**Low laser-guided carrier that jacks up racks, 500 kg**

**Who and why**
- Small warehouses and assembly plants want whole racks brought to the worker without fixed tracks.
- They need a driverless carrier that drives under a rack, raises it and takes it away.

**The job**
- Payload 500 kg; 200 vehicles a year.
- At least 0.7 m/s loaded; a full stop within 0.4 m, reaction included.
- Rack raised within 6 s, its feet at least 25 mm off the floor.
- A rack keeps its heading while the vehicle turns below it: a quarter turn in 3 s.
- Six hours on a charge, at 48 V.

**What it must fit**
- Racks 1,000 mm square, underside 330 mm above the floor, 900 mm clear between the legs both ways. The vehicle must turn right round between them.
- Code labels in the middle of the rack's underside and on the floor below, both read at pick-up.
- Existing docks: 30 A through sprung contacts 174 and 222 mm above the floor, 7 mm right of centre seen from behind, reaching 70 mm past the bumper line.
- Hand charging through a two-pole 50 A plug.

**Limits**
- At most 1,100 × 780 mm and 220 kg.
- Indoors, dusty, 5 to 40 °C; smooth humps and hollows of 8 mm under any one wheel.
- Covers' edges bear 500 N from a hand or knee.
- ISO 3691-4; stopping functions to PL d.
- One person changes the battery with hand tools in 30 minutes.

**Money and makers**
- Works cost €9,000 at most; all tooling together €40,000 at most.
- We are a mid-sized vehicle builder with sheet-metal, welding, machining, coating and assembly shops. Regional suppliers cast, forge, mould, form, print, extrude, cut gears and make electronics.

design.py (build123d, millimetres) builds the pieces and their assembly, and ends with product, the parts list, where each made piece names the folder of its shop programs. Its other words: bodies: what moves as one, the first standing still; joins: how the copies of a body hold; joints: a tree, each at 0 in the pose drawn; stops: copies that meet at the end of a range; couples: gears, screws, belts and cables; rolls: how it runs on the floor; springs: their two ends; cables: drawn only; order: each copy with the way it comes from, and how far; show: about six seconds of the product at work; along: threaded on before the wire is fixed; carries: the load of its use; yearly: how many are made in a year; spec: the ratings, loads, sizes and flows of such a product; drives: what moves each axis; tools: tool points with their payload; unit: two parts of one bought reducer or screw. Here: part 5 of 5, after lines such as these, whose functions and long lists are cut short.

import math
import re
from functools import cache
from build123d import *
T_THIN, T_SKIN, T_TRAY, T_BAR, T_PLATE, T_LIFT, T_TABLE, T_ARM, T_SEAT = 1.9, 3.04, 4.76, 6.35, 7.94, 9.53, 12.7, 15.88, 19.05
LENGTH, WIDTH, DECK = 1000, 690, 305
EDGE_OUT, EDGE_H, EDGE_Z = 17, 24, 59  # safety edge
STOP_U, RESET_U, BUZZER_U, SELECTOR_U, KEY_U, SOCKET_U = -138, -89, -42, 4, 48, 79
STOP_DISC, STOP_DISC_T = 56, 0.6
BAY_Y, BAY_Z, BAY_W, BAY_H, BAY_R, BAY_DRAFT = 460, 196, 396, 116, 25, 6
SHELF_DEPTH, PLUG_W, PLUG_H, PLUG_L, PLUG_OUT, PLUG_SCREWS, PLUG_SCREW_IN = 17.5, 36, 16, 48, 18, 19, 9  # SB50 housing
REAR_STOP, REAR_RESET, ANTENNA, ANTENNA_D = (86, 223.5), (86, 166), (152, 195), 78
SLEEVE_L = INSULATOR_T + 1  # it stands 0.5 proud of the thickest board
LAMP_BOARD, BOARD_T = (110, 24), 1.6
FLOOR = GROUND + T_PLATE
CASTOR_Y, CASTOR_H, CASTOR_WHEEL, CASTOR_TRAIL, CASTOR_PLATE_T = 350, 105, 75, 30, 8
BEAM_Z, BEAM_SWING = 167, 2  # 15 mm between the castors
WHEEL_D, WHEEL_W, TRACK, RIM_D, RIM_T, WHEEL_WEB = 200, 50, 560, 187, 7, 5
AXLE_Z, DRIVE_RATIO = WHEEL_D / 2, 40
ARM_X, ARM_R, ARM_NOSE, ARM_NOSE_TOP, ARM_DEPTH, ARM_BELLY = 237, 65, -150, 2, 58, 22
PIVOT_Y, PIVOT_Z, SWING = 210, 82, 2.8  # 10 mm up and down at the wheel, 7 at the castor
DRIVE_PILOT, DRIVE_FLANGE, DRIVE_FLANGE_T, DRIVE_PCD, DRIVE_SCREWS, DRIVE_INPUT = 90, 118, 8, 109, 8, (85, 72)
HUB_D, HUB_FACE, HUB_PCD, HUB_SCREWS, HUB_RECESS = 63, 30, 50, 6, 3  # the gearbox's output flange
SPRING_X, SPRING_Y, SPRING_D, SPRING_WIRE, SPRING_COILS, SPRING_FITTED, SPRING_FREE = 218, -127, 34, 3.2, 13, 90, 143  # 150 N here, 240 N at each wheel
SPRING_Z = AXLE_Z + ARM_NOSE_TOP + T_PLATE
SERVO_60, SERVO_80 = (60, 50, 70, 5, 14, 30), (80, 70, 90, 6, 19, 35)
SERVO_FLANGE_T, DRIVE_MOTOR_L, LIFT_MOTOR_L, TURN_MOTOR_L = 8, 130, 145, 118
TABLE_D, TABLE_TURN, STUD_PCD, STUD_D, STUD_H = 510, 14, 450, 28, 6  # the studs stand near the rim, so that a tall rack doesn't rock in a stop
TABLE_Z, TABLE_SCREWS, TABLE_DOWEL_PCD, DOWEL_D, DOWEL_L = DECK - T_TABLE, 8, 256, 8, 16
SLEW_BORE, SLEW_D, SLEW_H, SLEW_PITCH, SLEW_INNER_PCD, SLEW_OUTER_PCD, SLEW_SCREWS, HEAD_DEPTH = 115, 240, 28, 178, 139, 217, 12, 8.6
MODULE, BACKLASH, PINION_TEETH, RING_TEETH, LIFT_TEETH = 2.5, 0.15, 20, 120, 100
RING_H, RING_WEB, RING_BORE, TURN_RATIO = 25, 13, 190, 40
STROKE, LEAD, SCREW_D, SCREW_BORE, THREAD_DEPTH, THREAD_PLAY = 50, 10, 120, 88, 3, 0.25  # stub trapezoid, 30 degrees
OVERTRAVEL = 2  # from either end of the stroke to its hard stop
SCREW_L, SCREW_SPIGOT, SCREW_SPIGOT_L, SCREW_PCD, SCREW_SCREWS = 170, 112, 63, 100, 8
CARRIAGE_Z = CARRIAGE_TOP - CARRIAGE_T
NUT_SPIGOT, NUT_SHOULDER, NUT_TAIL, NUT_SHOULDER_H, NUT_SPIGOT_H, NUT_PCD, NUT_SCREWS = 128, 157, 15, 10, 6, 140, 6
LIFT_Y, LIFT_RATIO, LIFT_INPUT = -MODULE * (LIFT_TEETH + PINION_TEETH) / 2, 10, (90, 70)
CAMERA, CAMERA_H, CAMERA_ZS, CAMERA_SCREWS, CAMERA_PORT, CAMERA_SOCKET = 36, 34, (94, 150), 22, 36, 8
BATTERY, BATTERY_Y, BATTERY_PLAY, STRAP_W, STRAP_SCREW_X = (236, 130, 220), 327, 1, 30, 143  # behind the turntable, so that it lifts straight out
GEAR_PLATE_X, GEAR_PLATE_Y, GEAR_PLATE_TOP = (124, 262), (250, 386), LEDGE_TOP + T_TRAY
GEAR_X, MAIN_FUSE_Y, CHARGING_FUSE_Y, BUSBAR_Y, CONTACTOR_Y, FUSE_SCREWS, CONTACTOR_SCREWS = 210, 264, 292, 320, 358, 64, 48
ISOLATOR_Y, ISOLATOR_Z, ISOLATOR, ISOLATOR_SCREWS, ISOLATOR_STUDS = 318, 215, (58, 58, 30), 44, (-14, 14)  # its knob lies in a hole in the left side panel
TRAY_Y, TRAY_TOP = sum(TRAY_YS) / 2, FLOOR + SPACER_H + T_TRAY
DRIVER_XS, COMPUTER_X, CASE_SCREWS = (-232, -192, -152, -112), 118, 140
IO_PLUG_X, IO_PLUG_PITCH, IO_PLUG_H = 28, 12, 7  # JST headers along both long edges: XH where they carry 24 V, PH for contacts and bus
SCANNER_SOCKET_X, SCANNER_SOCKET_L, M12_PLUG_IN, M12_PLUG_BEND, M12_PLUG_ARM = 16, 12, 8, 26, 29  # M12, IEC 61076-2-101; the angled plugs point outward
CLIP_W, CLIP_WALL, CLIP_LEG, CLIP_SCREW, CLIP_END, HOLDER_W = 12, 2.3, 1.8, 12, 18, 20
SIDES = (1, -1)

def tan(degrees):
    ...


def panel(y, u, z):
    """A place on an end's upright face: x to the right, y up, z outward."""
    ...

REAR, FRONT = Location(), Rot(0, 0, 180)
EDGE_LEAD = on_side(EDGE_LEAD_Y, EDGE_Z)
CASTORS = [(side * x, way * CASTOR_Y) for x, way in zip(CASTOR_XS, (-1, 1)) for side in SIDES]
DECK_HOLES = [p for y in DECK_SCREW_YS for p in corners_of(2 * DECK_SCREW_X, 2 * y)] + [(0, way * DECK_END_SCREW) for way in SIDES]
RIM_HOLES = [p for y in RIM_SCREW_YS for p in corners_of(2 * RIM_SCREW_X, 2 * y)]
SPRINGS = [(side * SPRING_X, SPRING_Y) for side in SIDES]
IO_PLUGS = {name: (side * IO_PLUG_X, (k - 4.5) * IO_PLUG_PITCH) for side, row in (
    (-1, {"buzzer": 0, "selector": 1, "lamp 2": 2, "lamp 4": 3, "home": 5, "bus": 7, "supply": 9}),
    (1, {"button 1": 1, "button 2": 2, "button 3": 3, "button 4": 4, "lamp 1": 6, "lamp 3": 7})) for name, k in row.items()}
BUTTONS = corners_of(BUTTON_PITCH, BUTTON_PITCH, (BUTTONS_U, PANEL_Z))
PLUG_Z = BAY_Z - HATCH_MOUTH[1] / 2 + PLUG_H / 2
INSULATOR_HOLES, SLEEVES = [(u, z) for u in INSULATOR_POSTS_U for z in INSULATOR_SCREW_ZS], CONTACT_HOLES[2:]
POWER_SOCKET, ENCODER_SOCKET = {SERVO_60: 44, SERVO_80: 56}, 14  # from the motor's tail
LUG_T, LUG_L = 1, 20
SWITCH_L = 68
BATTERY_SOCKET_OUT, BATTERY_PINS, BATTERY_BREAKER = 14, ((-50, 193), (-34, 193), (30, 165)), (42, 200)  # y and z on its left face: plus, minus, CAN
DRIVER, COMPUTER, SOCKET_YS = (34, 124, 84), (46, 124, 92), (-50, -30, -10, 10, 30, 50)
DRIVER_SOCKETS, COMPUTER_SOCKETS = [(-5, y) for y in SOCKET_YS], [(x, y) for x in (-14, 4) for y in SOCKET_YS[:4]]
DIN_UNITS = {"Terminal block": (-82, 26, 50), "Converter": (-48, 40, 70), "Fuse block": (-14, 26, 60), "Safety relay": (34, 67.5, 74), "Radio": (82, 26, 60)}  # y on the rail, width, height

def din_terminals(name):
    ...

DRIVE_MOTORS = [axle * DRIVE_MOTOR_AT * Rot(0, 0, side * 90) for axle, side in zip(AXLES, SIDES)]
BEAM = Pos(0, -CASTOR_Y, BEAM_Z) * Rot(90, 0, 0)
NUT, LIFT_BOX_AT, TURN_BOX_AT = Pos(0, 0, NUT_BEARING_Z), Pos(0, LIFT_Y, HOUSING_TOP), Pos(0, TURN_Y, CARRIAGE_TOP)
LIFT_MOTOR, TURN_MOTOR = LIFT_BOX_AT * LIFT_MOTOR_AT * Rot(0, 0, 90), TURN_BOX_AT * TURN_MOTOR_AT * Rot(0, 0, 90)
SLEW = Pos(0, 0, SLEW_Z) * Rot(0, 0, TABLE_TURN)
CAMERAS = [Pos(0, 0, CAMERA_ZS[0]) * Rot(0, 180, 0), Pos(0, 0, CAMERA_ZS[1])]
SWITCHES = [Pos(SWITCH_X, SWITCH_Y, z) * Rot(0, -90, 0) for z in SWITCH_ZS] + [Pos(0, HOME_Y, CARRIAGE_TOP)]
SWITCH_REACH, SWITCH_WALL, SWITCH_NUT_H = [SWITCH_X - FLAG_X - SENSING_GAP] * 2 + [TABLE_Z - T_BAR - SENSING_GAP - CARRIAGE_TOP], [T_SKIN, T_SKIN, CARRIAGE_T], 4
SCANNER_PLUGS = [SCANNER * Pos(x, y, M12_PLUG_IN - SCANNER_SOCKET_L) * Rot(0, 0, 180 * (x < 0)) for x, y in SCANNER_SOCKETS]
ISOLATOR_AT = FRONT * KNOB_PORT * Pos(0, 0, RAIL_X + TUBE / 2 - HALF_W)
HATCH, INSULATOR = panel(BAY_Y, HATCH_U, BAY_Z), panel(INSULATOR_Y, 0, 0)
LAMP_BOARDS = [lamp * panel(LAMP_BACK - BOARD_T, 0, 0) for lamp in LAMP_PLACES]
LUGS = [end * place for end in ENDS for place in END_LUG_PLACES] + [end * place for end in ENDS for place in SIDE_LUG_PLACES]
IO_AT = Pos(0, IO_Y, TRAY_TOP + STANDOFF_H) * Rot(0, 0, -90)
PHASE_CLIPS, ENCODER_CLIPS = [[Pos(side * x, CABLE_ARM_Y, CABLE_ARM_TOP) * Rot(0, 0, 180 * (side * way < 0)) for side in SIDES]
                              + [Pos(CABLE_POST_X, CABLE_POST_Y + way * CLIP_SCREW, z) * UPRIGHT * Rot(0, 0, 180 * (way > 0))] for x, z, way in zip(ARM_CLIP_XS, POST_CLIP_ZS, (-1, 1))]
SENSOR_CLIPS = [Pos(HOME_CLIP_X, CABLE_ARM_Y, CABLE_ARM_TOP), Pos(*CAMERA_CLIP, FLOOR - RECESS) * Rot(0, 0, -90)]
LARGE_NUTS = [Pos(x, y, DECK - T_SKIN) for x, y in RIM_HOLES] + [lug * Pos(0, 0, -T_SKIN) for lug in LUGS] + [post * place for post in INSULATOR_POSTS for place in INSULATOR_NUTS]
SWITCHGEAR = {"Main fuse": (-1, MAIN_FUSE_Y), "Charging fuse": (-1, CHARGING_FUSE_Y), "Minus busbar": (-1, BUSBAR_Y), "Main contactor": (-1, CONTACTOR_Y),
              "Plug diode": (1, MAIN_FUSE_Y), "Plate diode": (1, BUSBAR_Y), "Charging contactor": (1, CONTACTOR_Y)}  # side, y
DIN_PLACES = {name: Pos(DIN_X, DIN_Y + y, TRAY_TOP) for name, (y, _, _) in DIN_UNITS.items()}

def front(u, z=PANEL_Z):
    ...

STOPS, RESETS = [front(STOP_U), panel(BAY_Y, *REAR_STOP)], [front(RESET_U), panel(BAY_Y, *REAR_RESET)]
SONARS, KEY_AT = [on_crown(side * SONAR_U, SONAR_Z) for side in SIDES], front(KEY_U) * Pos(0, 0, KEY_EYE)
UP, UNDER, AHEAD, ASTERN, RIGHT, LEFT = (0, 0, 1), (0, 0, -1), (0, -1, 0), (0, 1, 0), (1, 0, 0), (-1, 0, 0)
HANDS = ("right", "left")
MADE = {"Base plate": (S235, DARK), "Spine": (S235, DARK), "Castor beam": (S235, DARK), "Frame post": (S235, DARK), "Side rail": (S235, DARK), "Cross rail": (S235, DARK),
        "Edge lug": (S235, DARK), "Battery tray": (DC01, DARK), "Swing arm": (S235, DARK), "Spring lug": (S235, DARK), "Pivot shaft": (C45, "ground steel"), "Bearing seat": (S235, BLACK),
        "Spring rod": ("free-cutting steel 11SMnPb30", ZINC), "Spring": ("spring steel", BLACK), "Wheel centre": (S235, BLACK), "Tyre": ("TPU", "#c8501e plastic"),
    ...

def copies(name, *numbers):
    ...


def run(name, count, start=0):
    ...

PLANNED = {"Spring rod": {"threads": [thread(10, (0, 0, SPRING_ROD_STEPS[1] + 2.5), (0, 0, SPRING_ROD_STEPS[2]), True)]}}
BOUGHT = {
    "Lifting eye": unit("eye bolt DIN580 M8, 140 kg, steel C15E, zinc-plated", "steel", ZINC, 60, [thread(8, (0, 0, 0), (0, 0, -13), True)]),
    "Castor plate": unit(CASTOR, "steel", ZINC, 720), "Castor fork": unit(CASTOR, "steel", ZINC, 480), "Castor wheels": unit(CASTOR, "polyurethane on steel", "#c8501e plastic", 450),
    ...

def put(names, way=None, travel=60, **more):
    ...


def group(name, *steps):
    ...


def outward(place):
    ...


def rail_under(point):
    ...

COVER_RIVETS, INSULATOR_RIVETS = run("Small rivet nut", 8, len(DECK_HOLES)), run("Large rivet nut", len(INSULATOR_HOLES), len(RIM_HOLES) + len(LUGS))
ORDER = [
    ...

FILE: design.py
    *[put(f"Edge screw-{k}", outward(place), 30) for k, place in enumerate(LUGS, 1)], put("Grommet-1", LEFT, 20), put("Grommet-2", RIGHT, 20),
    put("Safety edge-1", AHEAD, 520), put("Safety edge-2", ASTERN, 520),
    group("turntable", put("Turntable plate-1"), put(["Turntable guard-1", "Home dog-1"], UNDER), put(run("Stud", 4), UP), put(run("Stud screw", 4), UP), put("Centre window-1", UP), put("Centre ring-1", UP), put(run("Centre ring screw", 4), UP)),
    put("@turntable", UP), put(run("Table screw", TABLE_SCREWS), UP),
    put("Battery-1", UP, 280), group("strap", put("Battery strap-1"), put("Battery pad-1", UNDER)), put("@strap", UP, 150), put(run("Strap screw", 4), UP),
    *[put(f"Cross rail-{k}", path=[[0, way * 12, 0], [0, 0, 60]]) for k, way in zip((1, 2), SIDES)], put(run("Small rivet nut", 2, len(DECK_HOLES) - 2), UP, 30), put(run("Cross rail screw", 4), UP),
    put("Deck-1", UP), put(run("Deck screw", len(DECK_HOLES)), UP), put("Spare key-1", AHEAD), put("Key ring-1", in_place="threaded")]

BODIES = {
    "frame": ["Base plate-1"],
    "front axle": ["Castor beam-1", "Beam hub-1", *run("Pivot bush", 2, 4), *run("Castor mount", 2, 2), *run("Castor plate", 2), *run("Castor screw", 8)],
    **{f"{hand} arm": [f"{name}-{k}" for name in ("Swing arm", "Spring lug", "Castor mount", "Pivot shaft", "Drive gearbox", "Drive motor")] + run("Drive motor screw", 4, 4 * k - 4)
       + [f"Castor plate-{k + 2}"] + run("Castor screw", 4, 4 * k + 4) + run("Drive flange screw", DRIVE_SCREWS, DRIVE_SCREWS * (k - 1)) for k, hand in enumerate(HANDS, 1)},
    **{f"{hand} wheel": [f"{name}-{k}" for name in ("Drive gearbox output", "Wheel centre", "Tyre")] + run("Wheel screw", HUB_SCREWS, HUB_SCREWS * (k - 1)) for k, hand in enumerate(HANDS, 1)},
    **{f"{hand} rotor": [f"Drive motor rotor-{k}", f"Drive gearbox input-{k}"] for k, hand in enumerate(HANDS, 1)},
    **{f"castor {k}": [f"Castor fork-{k}"] for k in range(1, 5)}, **{f"castor wheel {k}": [f"Castor wheels-{k}"] for k in range(1, 5)},
    "nut": ["Lift nut-1", "Nut bearing inner ring-1", "Nut bearing balls-1", "Retaining ring-1", "Lift gear-1", *run("Retaining screw", NUT_SCREWS), *run("Lift gear screw", NUT_SCREWS)],
    "lift pinion": ["Lift gearbox output-1", "Lift pinion-1", "Lift pinion washer-1", "Lift pinion screw-1"], "lift rotor": ["Lift motor rotor-1", "Lift gearbox input-1"],
    "carriage": ["Carriage plate-1", "Hollow screw-1", "Grease nipple-1", "Screw hub-1", "Lift flag-1", "Slewing inner ring-1", "Motor plate-1", "Turn gearbox-1", "Turn motor-1", "Proximity switch-3", *copies("Switch nut", 3, 6),
                 *run("Hub screw", SCREW_SCREWS), *run("Inner ring screw", SLEW_SCREWS), *run("Flag screw", 2),
                 *[c for name in ("Guide rod", "Rod washer", "Rod screw", "Motor plate screw", "Turn gearbox screw", "Turn motor screw") for c in run(name, 4)]],
    "turntable": ["Turntable plate-1", "Ring gear-1", "Slewing outer ring-1", "Centre window-1", "Centre ring-1", "Turntable guard-1", "Home dog-1", *run("Dowel", 2), *run("Outer ring screw", SLEW_SCREWS),
                  *run("Table screw", TABLE_SCREWS), *run("Stud", 4), *run("Stud screw", 4), *run("Centre ring screw", 4)],
    "turn pinion": ["Turn gearbox output-1", "Turn pinion-1", "Turn pinion washer-1", "Turn pinion screw-1"], "turn rotor": ["Turn motor rotor-1", "Turn gearbox input-1"]}


def hinge(name, on, at, axis, moves=None, **more):
    return {"name": name, "type": "hinge", "on": on, "moves": moves or name, "at": list(at), "axis": list(axis), **more}


def join(kind, *pairs):
    return [[a, b, kind] for a, b in pairs]

JOINS = [
    *join("weld", *[(c, "Base plate-1") for name in ("Spine", "Pivot pad", "Insulator post") for c in run(name, 2)]),  # MIG fillets
    *join("weld", *[(c, "Base plate-1") for c in run("Edge lug", len(LUGS)) + ["Cross rib-1", "Battery tray-1"]], *[(c, "Cross rib-1") for c in run("Spine", 2) + run("Pivot pad", 2)], ("Cable post-1", "Pivot pad-2")),
    *join("weld", *[pair for name in ("Pivot pad", "Shelf ledge") for pair in zip(run(name, 2), run("Spine", 2))]),
    *join("weld", *[(c, "Castor beam-1") for c in ["Beam hub-1", *run("Castor mount", 2, 2)]], ("Isolator plate-1", "Frame post-3")),
    *join("weld", *[(f"{name}-{k}", f"Side rail-{2 if k < 3 else 1}") for name in ("Frame post", "Rail tab") for k in range(1, 5)], *zip(run("Post foot", 4), run("Frame post", 4)), *zip(run("Cable arm", 2), copies("Frame post", 2, 4))),
    *join("weld", *zip(run("Spring lug", 2) + run("Castor mount", 2), 2 * run("Swing arm", 2)), ("Plug shelf-1", "Hatch-1"), ("Turntable guard-1", "Turntable plate-1"), ("Home dog-1", "Turntable plate-1")),
    *join("press", *zip(run("Pivot shaft", 2), run("Swing arm", 2)), *zip(run("Pivot bush", 6), run("Bearing seat", 4) + 2 * ["Beam hub-1"]), *zip(run("Guide bush", 4) + run("Upper guide bush", 4), 2 * run("Guide post", 4))),
    *join("press", *zip(run("Dowel", 2), 2 * ["Ring gear-1"]), *zip(run("Seat dowel", 4), copies("Pivot pad", 1, 1, 2, 2))),
    *join("press", ("Port sleeve-1", "Lift housing-1")),
    *join("crimp", *zip(run("Small rivet nut", len(DECK_HOLES)), map(rail_under, DECK_HOLES)), *zip(COVER_RIVETS, sorted(4 * run("Side panel", 2))),
          *zip(run("Large rivet nut", len(LARGE_NUTS)), [*map(rail_under, RIM_HOLES), *run("Edge lug", len(LUGS)), *copies("Insulator post", 1, 1, 2, 2)])),
    *join("snap", *zip(run("Safety edge", 2), run("Edge rail", 2))),  # it peels off by hand and bares the covers' screws
    *join("snap", ("Hole plug-1", "Side panel-2")),
    *join("overmould", *zip(run("Tyre", 2), run("Wheel centre", 2))),
    *join("clamp", *[(f"{name}-1", "DIN rail-1") for name in DIN_UNITS]),
    *join("glue", *zip(run("Lens", 4), run("Lamp housing", 4)), *zip(run("Lamp housing", 4), 2 * ["Front shell-1"] + 2 * ["Rear shell-1"]), ("Hatch frame-1", "Rear shell-1"), ("Battery pad-1", "Battery strap-1")),
    *join("glue", ("Port window-1", "Base plate-1")),
    *join("linked", ("Key ring-1", "Key-1"), ("Key ring-1", "Spare key-1"))]

# Cables

def spot(place, x=0, y=0, z=0):
    return tuple((place * Pos(x, y, z)).position)


def driver(k, socket, aside=0):
    """Sockets from the front: 48 V; safe stop, torque off and brake release with the brake's 24 V; 24 V for the logic; CAN; encoder; motor."""
    x, y = DRIVER_SOCKETS[socket]
    return (DRIVER_XS[k] + x, TRAY_Y + y + aside, TRAY_TOP + DRIVER[2] + 2)


def computer(socket):
    return spot(Pos(COMPUTER_X, TRAY_Y, TRAY_TOP), *COMPUTER_SOCKETS[socket], COMPUTER[2] + 2)


def terminal(name, k):
    return spot(DIN_PLACES[name], *din_terminals(name)[k])


def io(name):
    return spot(IO_AT, *IO_PLUGS[name], BOARD_T + IO_PLUG_H)


def pole(k):
    y, z = BATTERY_PINS[k]
    return (6 - BATTERY[0] / 2 - BATTERY_SOCKET_OUT, BATTERY_Y + y, FLOOR + T_THIN + z)


def stud(name, out, y=0, z=30):
    """A terminal of a unit on a switchgear plate; out is measured away from the battery."""
    side, row = SWITCHGEAR[name]
    return (side * (GEAR_X + out), row + y, GEAR_PLATE_TOP + z)


def isolator(k):
    return spot(ISOLATOR_AT, ISOLATOR_STUDS[k], 0, -ISOLATOR[2] - 8)


def scanner_plug(k):
    return spot(SCANNER_PLUGS[k], M12_PLUG_ARM, 0, -M12_PLUG_BEND)


def motor_socket(place, servo, length, power):
    return spot(place, 0, servo[0] / 2 + 8, (POWER_SOCKET[servo] if power else ENCODER_SOCKET) - length)


def switch_end(k):
    return spot(SWITCHES[k], z=SWITCH_REACH[k] - SWITCH_L)


def lug(k):
    return spot(INSULATOR, SLEEVES[k][0], SLEEVES[k][1] + SIDES[k] * LUG_L, -SLEEVE_L - 3.5)


def plug(side):
    return spot(HATCH, side * PLUG_W / 4, PLUG_Z - BAY_Z, PLUG_OUT - PLUG_L)


def clipped(clip, kind, x=0, y=0, z=0):
    """A place on the line of the cable that a clip grips."""
    return tuple((clip * Pos(0, 0, kind[0] / 2 + CLIP_WALL)).position + Vector(x, y, z))


def way(start, moves, end=None, body="frame"):
    """The corners of a cable's run. "z260" goes to that height, a bare "x" to the end's x, and "x20y30" slantwise."""
    corners = [Vector(p) for p in (start if isinstance(start, list) else [start])]
    for move in moves.split():
        to = list(corners[-1])
        for axis, value in re.findall(r"([xyz])(-?\d*)", move):
            to["xyz".index(axis)] = float(value) if value else end["xyz".index(axis)]
        corners.append(Vector(to))
    return body, corners


def cable(kind, *ways):
    """Straight runs and round bends; between two ways it hangs in a free loop."""
    (d, colour), through = kind, []
    for body, corners in ways:
        runs = [(b - a).normalized() for a, b in zip(corners, corners[1:])]
        points = [(corners[0], runs[0])]
        for corner, before, after in zip(corners[1:], runs, runs[1:]):
            reach = CABLE_BEND * d * tan(before.get_angle(after) / 2)
            points += [(corner - before * reach, before), (corner + after * reach, after)]
        through += [[body, [round(v, 1) for v in at], [round(v, 3) for v in heading]] for at, heading in points + [(corners[-1], runs[-1])]]
    return {"d": d, "finish": f"{colour} rubber", "through": through}


def lead(kind, start, moves, end, *moving):
    return cable(kind, *moving, way(start, moves, end))


CABLE_BEND, LOOP_Y = 3.2, 112  # the drive motors' cables run straight for this length between loop and clip
HOME_LOOP_Y = 18  # the home switch's lead enters its clip from behind in a loop of 173; the switch is 127 away with the lift down, and 132 with it up
PLUS, MINUS, CHARGE_PLUS, CHARGE_MINUS = (6.5, "red"), (6.5, "black"), (5, "red"), (5, "black")  # 10 and 6 mm2
FEED, PHASES, ENCODER = (6.5, "black"), (7, "orange"), (5.5, "green")  # 2 x 2.5 mm2; 3 x 2.5 with the brake's pair; 4 screened pairs
NETWORK, COAX, BUS, LOW, SIGNAL, SAFETY = (4.5, "blue"), (4.5, "black"), (4.5, "violet"), (4.5, "black"), (4, "grey"), (4, "yellow")
SCANNING = (5.5, "yellow")  # 12 cores

# Each cable that moves is gripped by a P-clip where its loop ends. The others are bundled, tied to the frame and the trays, and pass below the turntable's guard;
# those that run beside it lie in the looms under the side rails. The ties and their pads aren't drawn
CABLES = [
    # Battery, isolator, fuses and contactors. Both fuses stand beside the battery's socket
    lead(PLUS, pole(0), "x-150 x-236yz x", isolator(1)),
    lead(PLUS, isolator(0), "x-236 z262 xy z", stud("Main fuse", -15)),
    lead(CHARGE_PLUS, stud("Main fuse", -15, 4, 26), "y", stud("Charging fuse", -15, -4, 26)),
    lead(MINUS, pole(1), "x-146 xy z", stud("Minus busbar", -21)),
    lead(PLUS, stud("Main fuse", 15), "z250 xy z", stud("Main contactor", 9, 0, 58)),
    lead(PLUS, stud("Main contactor", -9, 0, 58), "z264 y404 x264 y220 x284y160 y-160 x264y-220 y z220 x z", terminal("Terminal block", 7)),
    lead(MINUS, stud("Minus busbar", 21), "z252 x-312 y-344 x y z", terminal("Terminal block", 6)),
    lead(CHARGE_PLUS, stud("Main fuse", 19, 0, 26), "x-252 z268 y168 x-304 y-312 x y z", terminal("Converter", 9)),
    lead(CHARGE_MINUS, terminal("Terminal block", 5), "z236 y z", terminal("Converter", 5)),
    lead(CHARGE_PLUS, stud("Charging fuse", 19, 0, 26), "x-252 y248 x160 y z248 x z", stud("Charging contactor", -9, 0, 58)),
    lead(CHARGE_PLUS, lug(1), "z136 x-36 z208 x24 z256 x164 y284 z220 x y z", stud("Plate diode", 15)),
    lead(CHARGE_PLUS, stud("Plate diode", -15), "z248 xy z", stud("Charging contactor", 9, 0, 58)),
    lead(CHARGE_MINUS, lug(0), "z288 x-160 y392 z242 y x z", stud("Minus busbar", -7)),
    lead(CHARGE_PLUS, plug(-1), "y388 x z232 y z", stud("Plug diode", 15)),
    lead(CHARGE_PLUS, stud("Plug diode", -15), "z x160 y x", stud("Charging contactor", -13, 0, 54)),
    lead(CHARGE_MINUS, plug(1), "y400 z248 x-168 y x z", stud("Minus busbar", 7)),
    # Drives: left wheel, right wheel, turntable, lift. The wheels' encoders pass through the safety relay's speed monitor
    lead(FEED, terminal("Terminal block", 2), "z268 x224 y-320 x y z", driver(0, 0)),
    lead(FEED, terminal("Terminal block", 3), "z268 y-328 x y z", driver(1, 0)),
    lead(FEED, terminal("Terminal block", 0), "z256 y-364 x108 y-424 x y z", driver(2, 0)),
    lead(FEED, terminal("Terminal block", 1), "z220 y-328 z264 y x z", driver(3, 0)),
    lead(PHASES, clipped(PHASE_CLIPS[1], PHASES, y=LOOP_Y), "y-256 x y-208 z276 y z", driver(0, 5), way(motor_socket(DRIVE_MOTORS[1], SERVO_60, DRIVE_MOTOR_L, True), "z162 y-110", body="left arm")),
    lead(ENCODER, clipped(ENCODER_CLIPS[1], ENCODER, y=LOOP_Y), "y-252 z281 y-308 x y z", terminal("Safety relay", 5), way(motor_socket(DRIVE_MOTORS[1], SERVO_60, DRIVE_MOTOR_L, False), "z162 x-187y-165 y-110", body="left arm")),
    lead(ENCODER, terminal("Safety relay", 4), "z248 x88 z288 y-332 x y z", driver(0, 4)),
    lead(PHASES, clipped(PHASE_CLIPS[0], PHASES, y=LOOP_Y), "y-252 z295 y-320 x y z", driver(1, 5), way(motor_socket(DRIVE_MOTORS[0], SERVO_60, DRIVE_MOTOR_L, True), "z162 y-110", body="right arm")),
    lead(ENCODER, clipped(ENCODER_CLIPS[0], ENCODER, y=LOOP_Y), "y z288 x256 z244 x z", terminal("Safety relay", 23), way(motor_socket(DRIVE_MOTORS[0], SERVO_60, DRIVE_MOTOR_L, False), "z162 x187y-165 y-110", body="right arm")),
    lead(ENCODER, terminal("Safety relay", 3), "z276 y-332 x y z", driver(1, 4)),
    lead(PHASES, clipped(PHASE_CLIPS[2], PHASES, z=-7), "z226 x-284 y130 y60z264 y-196 x-201 xy-240 y z", driver(2, 5), way(motor_socket(TURN_MOTOR, SERVO_60, TURN_MOTOR_L, True), "x-50", body="carriage")),
    lead(ENCODER, clipped(ENCODER_CLIPS[2], ENCODER, z=-7), "z228 x-292 y130 y60z272 y-196 x-201 xy-240 y z", driver(2, 4), way(motor_socket(TURN_MOTOR, SERVO_60, TURN_MOTOR_L, False), "x-58 y202z115 x-80", body="carriage")),
    lead(PHASES, motor_socket(LIFT_MOTOR, SERVO_80, LIFT_MOTOR_L, True), "x-84 z260 x-164 y x z", driver(3, 5)),
    lead(ENCODER, motor_socket(LIFT_MOTOR, SERVO_80, LIFT_MOTOR_L, False), "x-80 z260 y x z", driver(3, 4)),
    # The logic's 24 V and CAN, from drive to drive; one stop line for the wheels, and one for turntable and lift
    *[lead(kind, driver(k, socket, aside), "z250 x z", driver(k + 1, socket, aside)) for socket, kind in enumerate((LOW, BUS), 2) for k, aside in enumerate((3, -3, 3))],
    *[lead(SAFETY, driver(k, 1, 3), "z250 x z", driver(k + 1, 1, 3)) for k in (0, 2)],
    lead(SAFETY, terminal("Safety relay", 1), "z244 x132 y-392 z276 x-164 z248 y x z", driver(1, 1, -3)),
    lead(SAFETY, terminal("Safety relay", 0), "z244 x188 y z284 x-88 z248 x z", driver(3, 1, -3)),
    lead(LOW, terminal("Fuse block", 2), "z224 x212 y-376 x244 z260 x172 z228 y z268 x z", driver(3, 2, -3)),
    lead(BUS, driver(3, 3, -3), "z260 y-284 x-72 y x z", computer(2)),
    lead(BUS, computer(5), "z288 y z244 x z", terminal("Safety relay", 2)),
    lead(BUS, terminal("Safety relay", 11), "z240 y x60 z196 x z", io("bus")),
    lead(BUS, pole(2), "x-152 z264 x-308 y x z", driver(0, 3, -3)),
    # 24 V
    lead(SIGNAL, spot(front(KEY_U), z=-38), "y-408 z204 x148 y z232 x z", terminal("Converter", 2)),
    lead(LOW, terminal("Converter", 3), "z244 x212 y-400 z276 y-432 z224 y-376 x y z", terminal("Fuse block", 3)),
    lead(LOW, terminal("Fuse block", 0), "z212 y-392 x y-424 z260 y z", computer(4)),
    lead(LOW, terminal("Fuse block", 1), "z224 x256 z184 y x z", io("supply")),
    lead(LOW, terminal("Fuse block", 6), "z240 y-288 z280 y z", terminal("Safety relay", 18)),
    lead(LOW, terminal("Fuse block", 8), "z252 y z", terminal("Radio", 8)),
    # Stop circuit
    lead(SAFETY, spot(STOPS[0], z=STOP_DISC_T - 40), "y-384 z272 x152 z244 x y z", terminal("Safety relay", 6)),
    lead(SAFETY, spot(STOPS[1], z=STOP_DISC_T - 40), "y400 x4 y428 z280 y400 x308 y z224 x z", terminal("Safety relay", 24)),
    lead(SIGNAL, spot(RESETS[0], z=-40), "y-404 z272 x208 z236 y x z", terminal("Safety relay", 7)),
    lead(SIGNAL, spot(RESETS[1], z=-40), "y404 z132 x152 y240 x124 y x272 z224 x z", terminal("Safety relay", 25)),
    lead(SAFETY, spot(FRONT * EDGE_LEAD, z=EDGE_OUT - 6), "x-240 z152 y-236 x144 z248 x y z", terminal("Safety relay", 10)),
    lead(SAFETY, spot(REAR * EDGE_LEAD, z=EDGE_OUT - 6), "x304 y116 z264 y z224 x z", terminal("Safety relay", 29)),
    lead(SCANNING, scanner_plug(1), "x84 y-404 z164 y z252 x z", terminal("Safety relay", 12)),
    lead(SAFETY, spot(SONARS[0], z=-26), "y412 z236 x-144 z264 x292 y288 x320 y-268 z228 x y z", terminal("Safety relay", 26)),
    lead(SAFETY, spot(SONARS[1], z=-26), "y392 x312 y z224 x z", terminal("Safety relay", 27)),
    lead(SAFETY, stud("Plug diode", 0, -15, 12), "y232 x292 z264 y-160 x268y-220z252 y z224 x z", terminal("Safety relay", 28)),
    lead(SAFETY, stud("Plate diode", 0, -15, 12), "y284 x300 z272 y x z", terminal("Safety relay", 22)),
    lead(SIGNAL, spot(front(SELECTOR_U), 3, z=-34), "y-360 z276 x y z", terminal("Safety relay", 8)),
    lead(SIGNAL, stud("Main contactor", 0, 23, 30), "y396 z160 y252 x116 z132 y-212 z212 x248 y z240 x z", terminal("Safety relay", 20)),
    lead(SIGNAL, stud("Charging contactor", 0, 23, 30), "y396 x240 y252 x312 z236 y x z", terminal("Safety relay", 21)),
    lead(SIGNAL, switch_end(0), "x276 z272 y-228 x y z", terminal("Safety relay", 16)),
    lead(SIGNAL, switch_end(1), "x205 z220 y72 x276 z264 y-160 x256y-200 y-220 x y z", terminal("Safety relay", 17)),
    # Ethernet, through which the cameras also take their 24 V, and the antenna's lead
    lead(NETWORK, scanner_plug(0), "x-64 y-412 x48 y-320 z260 x y z", computer(0)),
    lead(NETWORK, spot(CAMERAS[0], CAMERA_SOCKET, 4 - CAMERA / 2), "y-32 z62 x-40 y0 x-116 y-216 z168 y-256 x z260 y z", computer(3)),
    lead(NETWORK, spot(CAMERAS[1], CAMERA_SOCKET, 4 - CAMERA / 2), "y-32 z46 x-52 y0z54 x-116 y-188 x-44 z204 x152 y-256 z260 y x z", computer(6)),
    lead(NETWORK, spot(front(SOCKET_U), z=-30), "y z204 x48 z260 x z", computer(1)),
    lead(NETWORK, terminal("Radio", 0), "z216 x88 y z260 x z", computer(7)),
    lead(COAX, spot(panel(BAY_Y, *ANTENNA), z=-20), "y400 z164 x264 z256 y220 x284y160 y-160 x264y-220 y x z", terminal("Radio", 6)),
    # IO board
    lead(SIGNAL, [spot(LAMP_BOARDS[0], z=-z) for z in (IO_PLUG_H, 24)], "z204 x y z", io("lamp 1")),
    lead(SIGNAL, [spot(LAMP_BOARDS[1], z=-z) for z in (IO_PLUG_H, 24)], "z276 x z204 y z", io("lamp 2")),
    lead(SIGNAL, [spot(LAMP_BOARDS[2], z=-z) for z in (IO_PLUG_H, 24)], "z176 x160 y244 x124 z124 y-216 x92 z180 y x z", io("lamp 3")),
    lead(SIGNAL, [spot(LAMP_BOARDS[3], z=-z) for z in (IO_PLUG_H, 24)], "z264 y364 x-320 y-188 z220 x y z", io("lamp 4")),
    lead(SIGNAL, spot(front(*BUTTONS[0]), z=-30), "y-392 z228 x-8 y x z", io("button 1")),
    lead(SIGNAL, spot(front(*BUTTONS[1]), z=-30), "y-412 z168 x z196 y z", io("button 2")),
    lead(SIGNAL, spot(front(*BUTTONS[2]), z=-30), "y-416 z228 x y z", io("button 3")),
    lead(SIGNAL, spot(front(*BUTTONS[3]), z=-30), "y-392 x y z", io("button 4")),
    lead(SIGNAL, spot(front(BUZZER_U), z=-36), "y-408 x-92 y x z", io("buzzer")),
    lead(SIGNAL, spot(front(SELECTOR_U), -3, z=-34), "y-256 x y z", io("selector")),
    lead(SIGNAL, clipped(SENSOR_CLIPS[0], SIGNAL, y=HOME_LOOP_Y), "y-248 x z180 y z", io("home"), way(switch_end(2), "z200 x24y-212", body="carriage")),
]

product = {
    "name": "Laser-navigation jacking AGV, 500 kg",
    "yearly": 200,
    "pieces": {**{name: {"folder": name.lower().replace(" ", "_"), "material": material, "finish": finish, **PLANNED.get(name, {})} for name, (material, finish) in MADE.items()}, **BOUGHT},
    "bodies": BODIES,
    "joins": JOINS,
    "joints": [
        *[joint for hand, side, motor in zip(HANDS, SIDES, DRIVE_MOTORS) for joint in (
            hinge(f"{hand} suspension", "frame", (side * ARM_X, PIVOT_Y, PIVOT_Z), RIGHT, f"{hand} arm", range=[-SWING, SWING]),
            hinge(f"{hand} wheel", f"{hand} arm", (side * TRACK / 2, 0, AXLE_Z), RIGHT),
            hinge(f"{hand} rotor", f"{hand} arm", motor.position, ASTERN))],
        hinge("front axle", "frame", BEAM.position, ASTERN, range=[-BEAM_SWING, BEAM_SWING]),
        *[joint for k, (x, y) in enumerate(CASTORS, 1) for joint in (
            hinge(f"castor {k}", "front axle" if y < 0 else f"{HANDS[x < 0]} arm", (x, y, CASTOR_H - CASTOR_PLATE_T - 8), UP),
            hinge(f"castor wheel {k}", f"castor {k}", (x, y + CASTOR_TRAIL, CASTOR_WHEEL / 2), RIGHT))],
        {"name": "lift", "type": "slide", "on": "frame", "moves": "carriage", "at": [0, 0, CARRIAGE_Z], "axis": list(UP), "range": [-OVERTRAVEL, STROKE + OVERTRAVEL]},
        hinge("nut", "frame", NUT.position, UP), hinge("lift pinion", "frame", LIFT_BOX_AT.position, UP), hinge("lift rotor", "frame", LIFT_MOTOR.position, ASTERN),
        hinge("turntable", "carriage", SLEW.position, UP), hinge("turn pinion", "carriage", TURN_BOX_AT.position, UP), hinge("turn rotor", "carriage", TURN_MOTOR.position, UP)],
    "stops": [{"joint": "lift", "at": -OVERTRAVEL, "between": ["Carriage plate-1", "Guide post-1"]}, {"joint": "lift", "at": STROKE + OVERTRAVEL, "between": ["Guide rod-1", "Guide post-1"]},
              *[{"joint": "front axle", "at": side * BEAM_SWING, "between": ["Castor beam-1", f"Spine-{k}"]} for k, side in enumerate(SIDES, 1)],
              *[{"joint": f"{hand} suspension", "at": at, "between": [f"{name}-{k}" for name in pair]} for k, hand in enumerate(HANDS, 1)
                for at, pair in ((SWING, ("Swing arm", "Rubber buffer")), (-SWING, ("Spring lug", "Spring rod")))]],
    "couples": [
        *[{"follows": f"{hand} rotor", "drive": f"{hand} wheel", "ratio": side * DRIVE_RATIO, "between": [f"Drive gearbox input-{k}", f"Drive gearbox output-{k}"], "unit": True} for k, (hand, side) in enumerate(zip(HANDS, SIDES), 1)],
        {"follows": "nut", "drive": "lift", "ratio": -360 / LEAD, "between": ["Lift nut-1", "Hollow screw-1"]},
        {"follows": "lift pinion", "drive": "nut", "ratio": -LIFT_TEETH / PINION_TEETH, "between": ["Lift pinion-1", "Lift gear-1"]},
        {"follows": "lift rotor", "drive": "lift pinion", "ratio": LIFT_RATIO, "between": ["Lift gearbox input-1", "Lift gearbox output-1"], "unit": True},
        {"follows": "turn pinion", "drive": "turntable", "ratio": -RING_TEETH / PINION_TEETH, "between": ["Turn pinion-1", "Ring gear-1"]},
        {"follows": "turn rotor", "drive": "turn pinion", "ratio": TURN_RATIO, "between": ["Turn gearbox input-1", "Turn gearbox output-1"], "unit": True}],
    "drives": [  # wheels: 1.27 N m x 40 x 0.9; lift: 2.39 N m x 50 x 0.9 on a thread of friction 0.15; turntable: the gearbox's 40 N m x 6, less losses
        *[{"joint": f"{hand} wheel", "by": [f"Drive motor-{k}", f"Drive motor rotor-{k}"], "rated": 45, "peak": 110, "speed": 458, "brake": True} for k, hand in enumerate(HANDS, 1)],
        {"joint": "lift", "by": ["Lift motor-1", "Lift motor rotor-1"], "rated": 10000, "peak": 16000, "speed": 10, "brake": True},
        {"joint": "turntable", "by": ["Turn motor-1", "Turn motor rotor-1"], "rated": 220, "peak": 350, "speed": 45, "brake": True}],
    "springs": [{"copy": f"Spring-{k}", "from": [f"{hand} arm", [x, y, SPRING_Z]], "to": ["frame", [x, y, SPRING_Z + SPRING_FITTED]]} for k, (hand, (x, y)) in enumerate(zip(HANDS, SPRINGS), 1)],
    # Rails. 48 V, 60 A: the battery's breaker and socket, Isolator-1, Main fuse-1, Contactor-2, the terminal block with a 25 A fuse for each of the four servo drives (20 A, 60 A peak, each with its inrush limiter and brake output).
    # The isolator is turned and locked from outside, and cuts everything off, the converter and the charging branch too.
    # 48 V, 30 A for charging: the plug through Charging diode-1, or the plates through Charging diode-2 and Contactor-1, then Charging fuse-1 and the isolator to the battery. The diodes keep pins and plates dead.
    # 24 V, 10 A: the converter, which has its own input fuse, is fed from ahead of the contactor, and the key switches it on. The fuse block shares it out: computer with both cameras (31 W), radio (4 W), IO board (10 W),
    # the drives' logic and encoders (12 W, on through every stop, so that no position is lost), and the safety relay with scanner, range sensors, lift switches, both contactors' coils and the four brakes (60 W).
    # Each motor and its brake hang on one orange cable from their drive, each encoder on a green one.
    # The safety relay reads stops, safety edges, resets, selector, scanner, range sensors, both wheels' encoders, both lift switches, the diodes' contacts and the contactors' mirror contacts. It talks to the computer over CAN.
    # Stopping: every stop is of category 1. The motors brake at 1.2 m/s2 and feed the battery (42 N m at a wheel; 0.35 m from 0.8 m/s, with the reaction time), or at 0.74 m/s2 from 0.7 m/s with a tall rack. At standstill, after 1.1 s, or at once if the encoders show
    # that the ramp fails, the relay takes the torque away and the brakes fall in, so that they only hold. A stop button then opens both contactors too.
    # Fields: the relay picks the scanner's field from the wheels' speeds and the lift's place, and stops the wheels if they exceed that field's speed. It reaches 0.5 m ahead at 0.8 m/s, wider with a rack lifted, and 0.15 m at 0.3 m/s.
    # For turning on the spot (0.3 m/s at the corners, started and stopped at 5 rad/s2) and for lift and turntable it ends 0.64 m from the centre, inside a rack's legs. The range sensors count only astern (0.3 m/s at most); when the computer asks
    # to dock, the relay passes over them for 0.4 m at 0.05 m/s at most, with the edges live. A broken field or a pressed edge bars the way toward it, and leaves the way back open at 0.3 m/s.
    # By hand: with the selector turned, and while a green button is held, the relay frees the wheels' brakes with all torque off, so that the vehicle is pushed. They fall in above 0.3 m/s, or if the button's two contacts disagree.
    # Charging: the relay closes Contactor-1 only with a charger on the plates and the wheels' torque off, and gives torque again only when its mirror contact shows it open and no charger is on the plug.
    # Lamps, buzzer, buttons, the selector's second contact and the home switch go to the IO board, which the computer reads over CAN.
    "cables": CABLES,
    "rolls": {"along": list(AHEAD), "wheels": [[f"{hand} wheel", f"Tyre-{k}"] for k, hand in enumerate(HANDS, 1)] + [[f"castor wheel {k}", f"Castor wheels-{k}"] for k in range(1, 5)]},
    "tools": [{"on": "Turntable plate-1", "at": [0, 0, DECK], "payload_kg": 500}],
    "carries": [{"on": ["Turntable plate-1"], "newtons": 4905}],
    "order": ORDER,
    "show": [{"light": True, "seconds": 0.3}, {"move": {"roll": 350}, "seconds": 1.3}, {"move": {"lift": STROKE}, "seconds": 1.3}, {"move": {"turntable": 180}, "seconds": 1.4},
             {"move": {"roll": 0}, "seconds": 1.2}, {"move": {"lift": 0}, "seconds": 1}],
    "spec": {"size": [LENGTH, WIDTH, DECK + STUD_H], "grams": 200000, "volts": 48, "run_hours": 6},
}
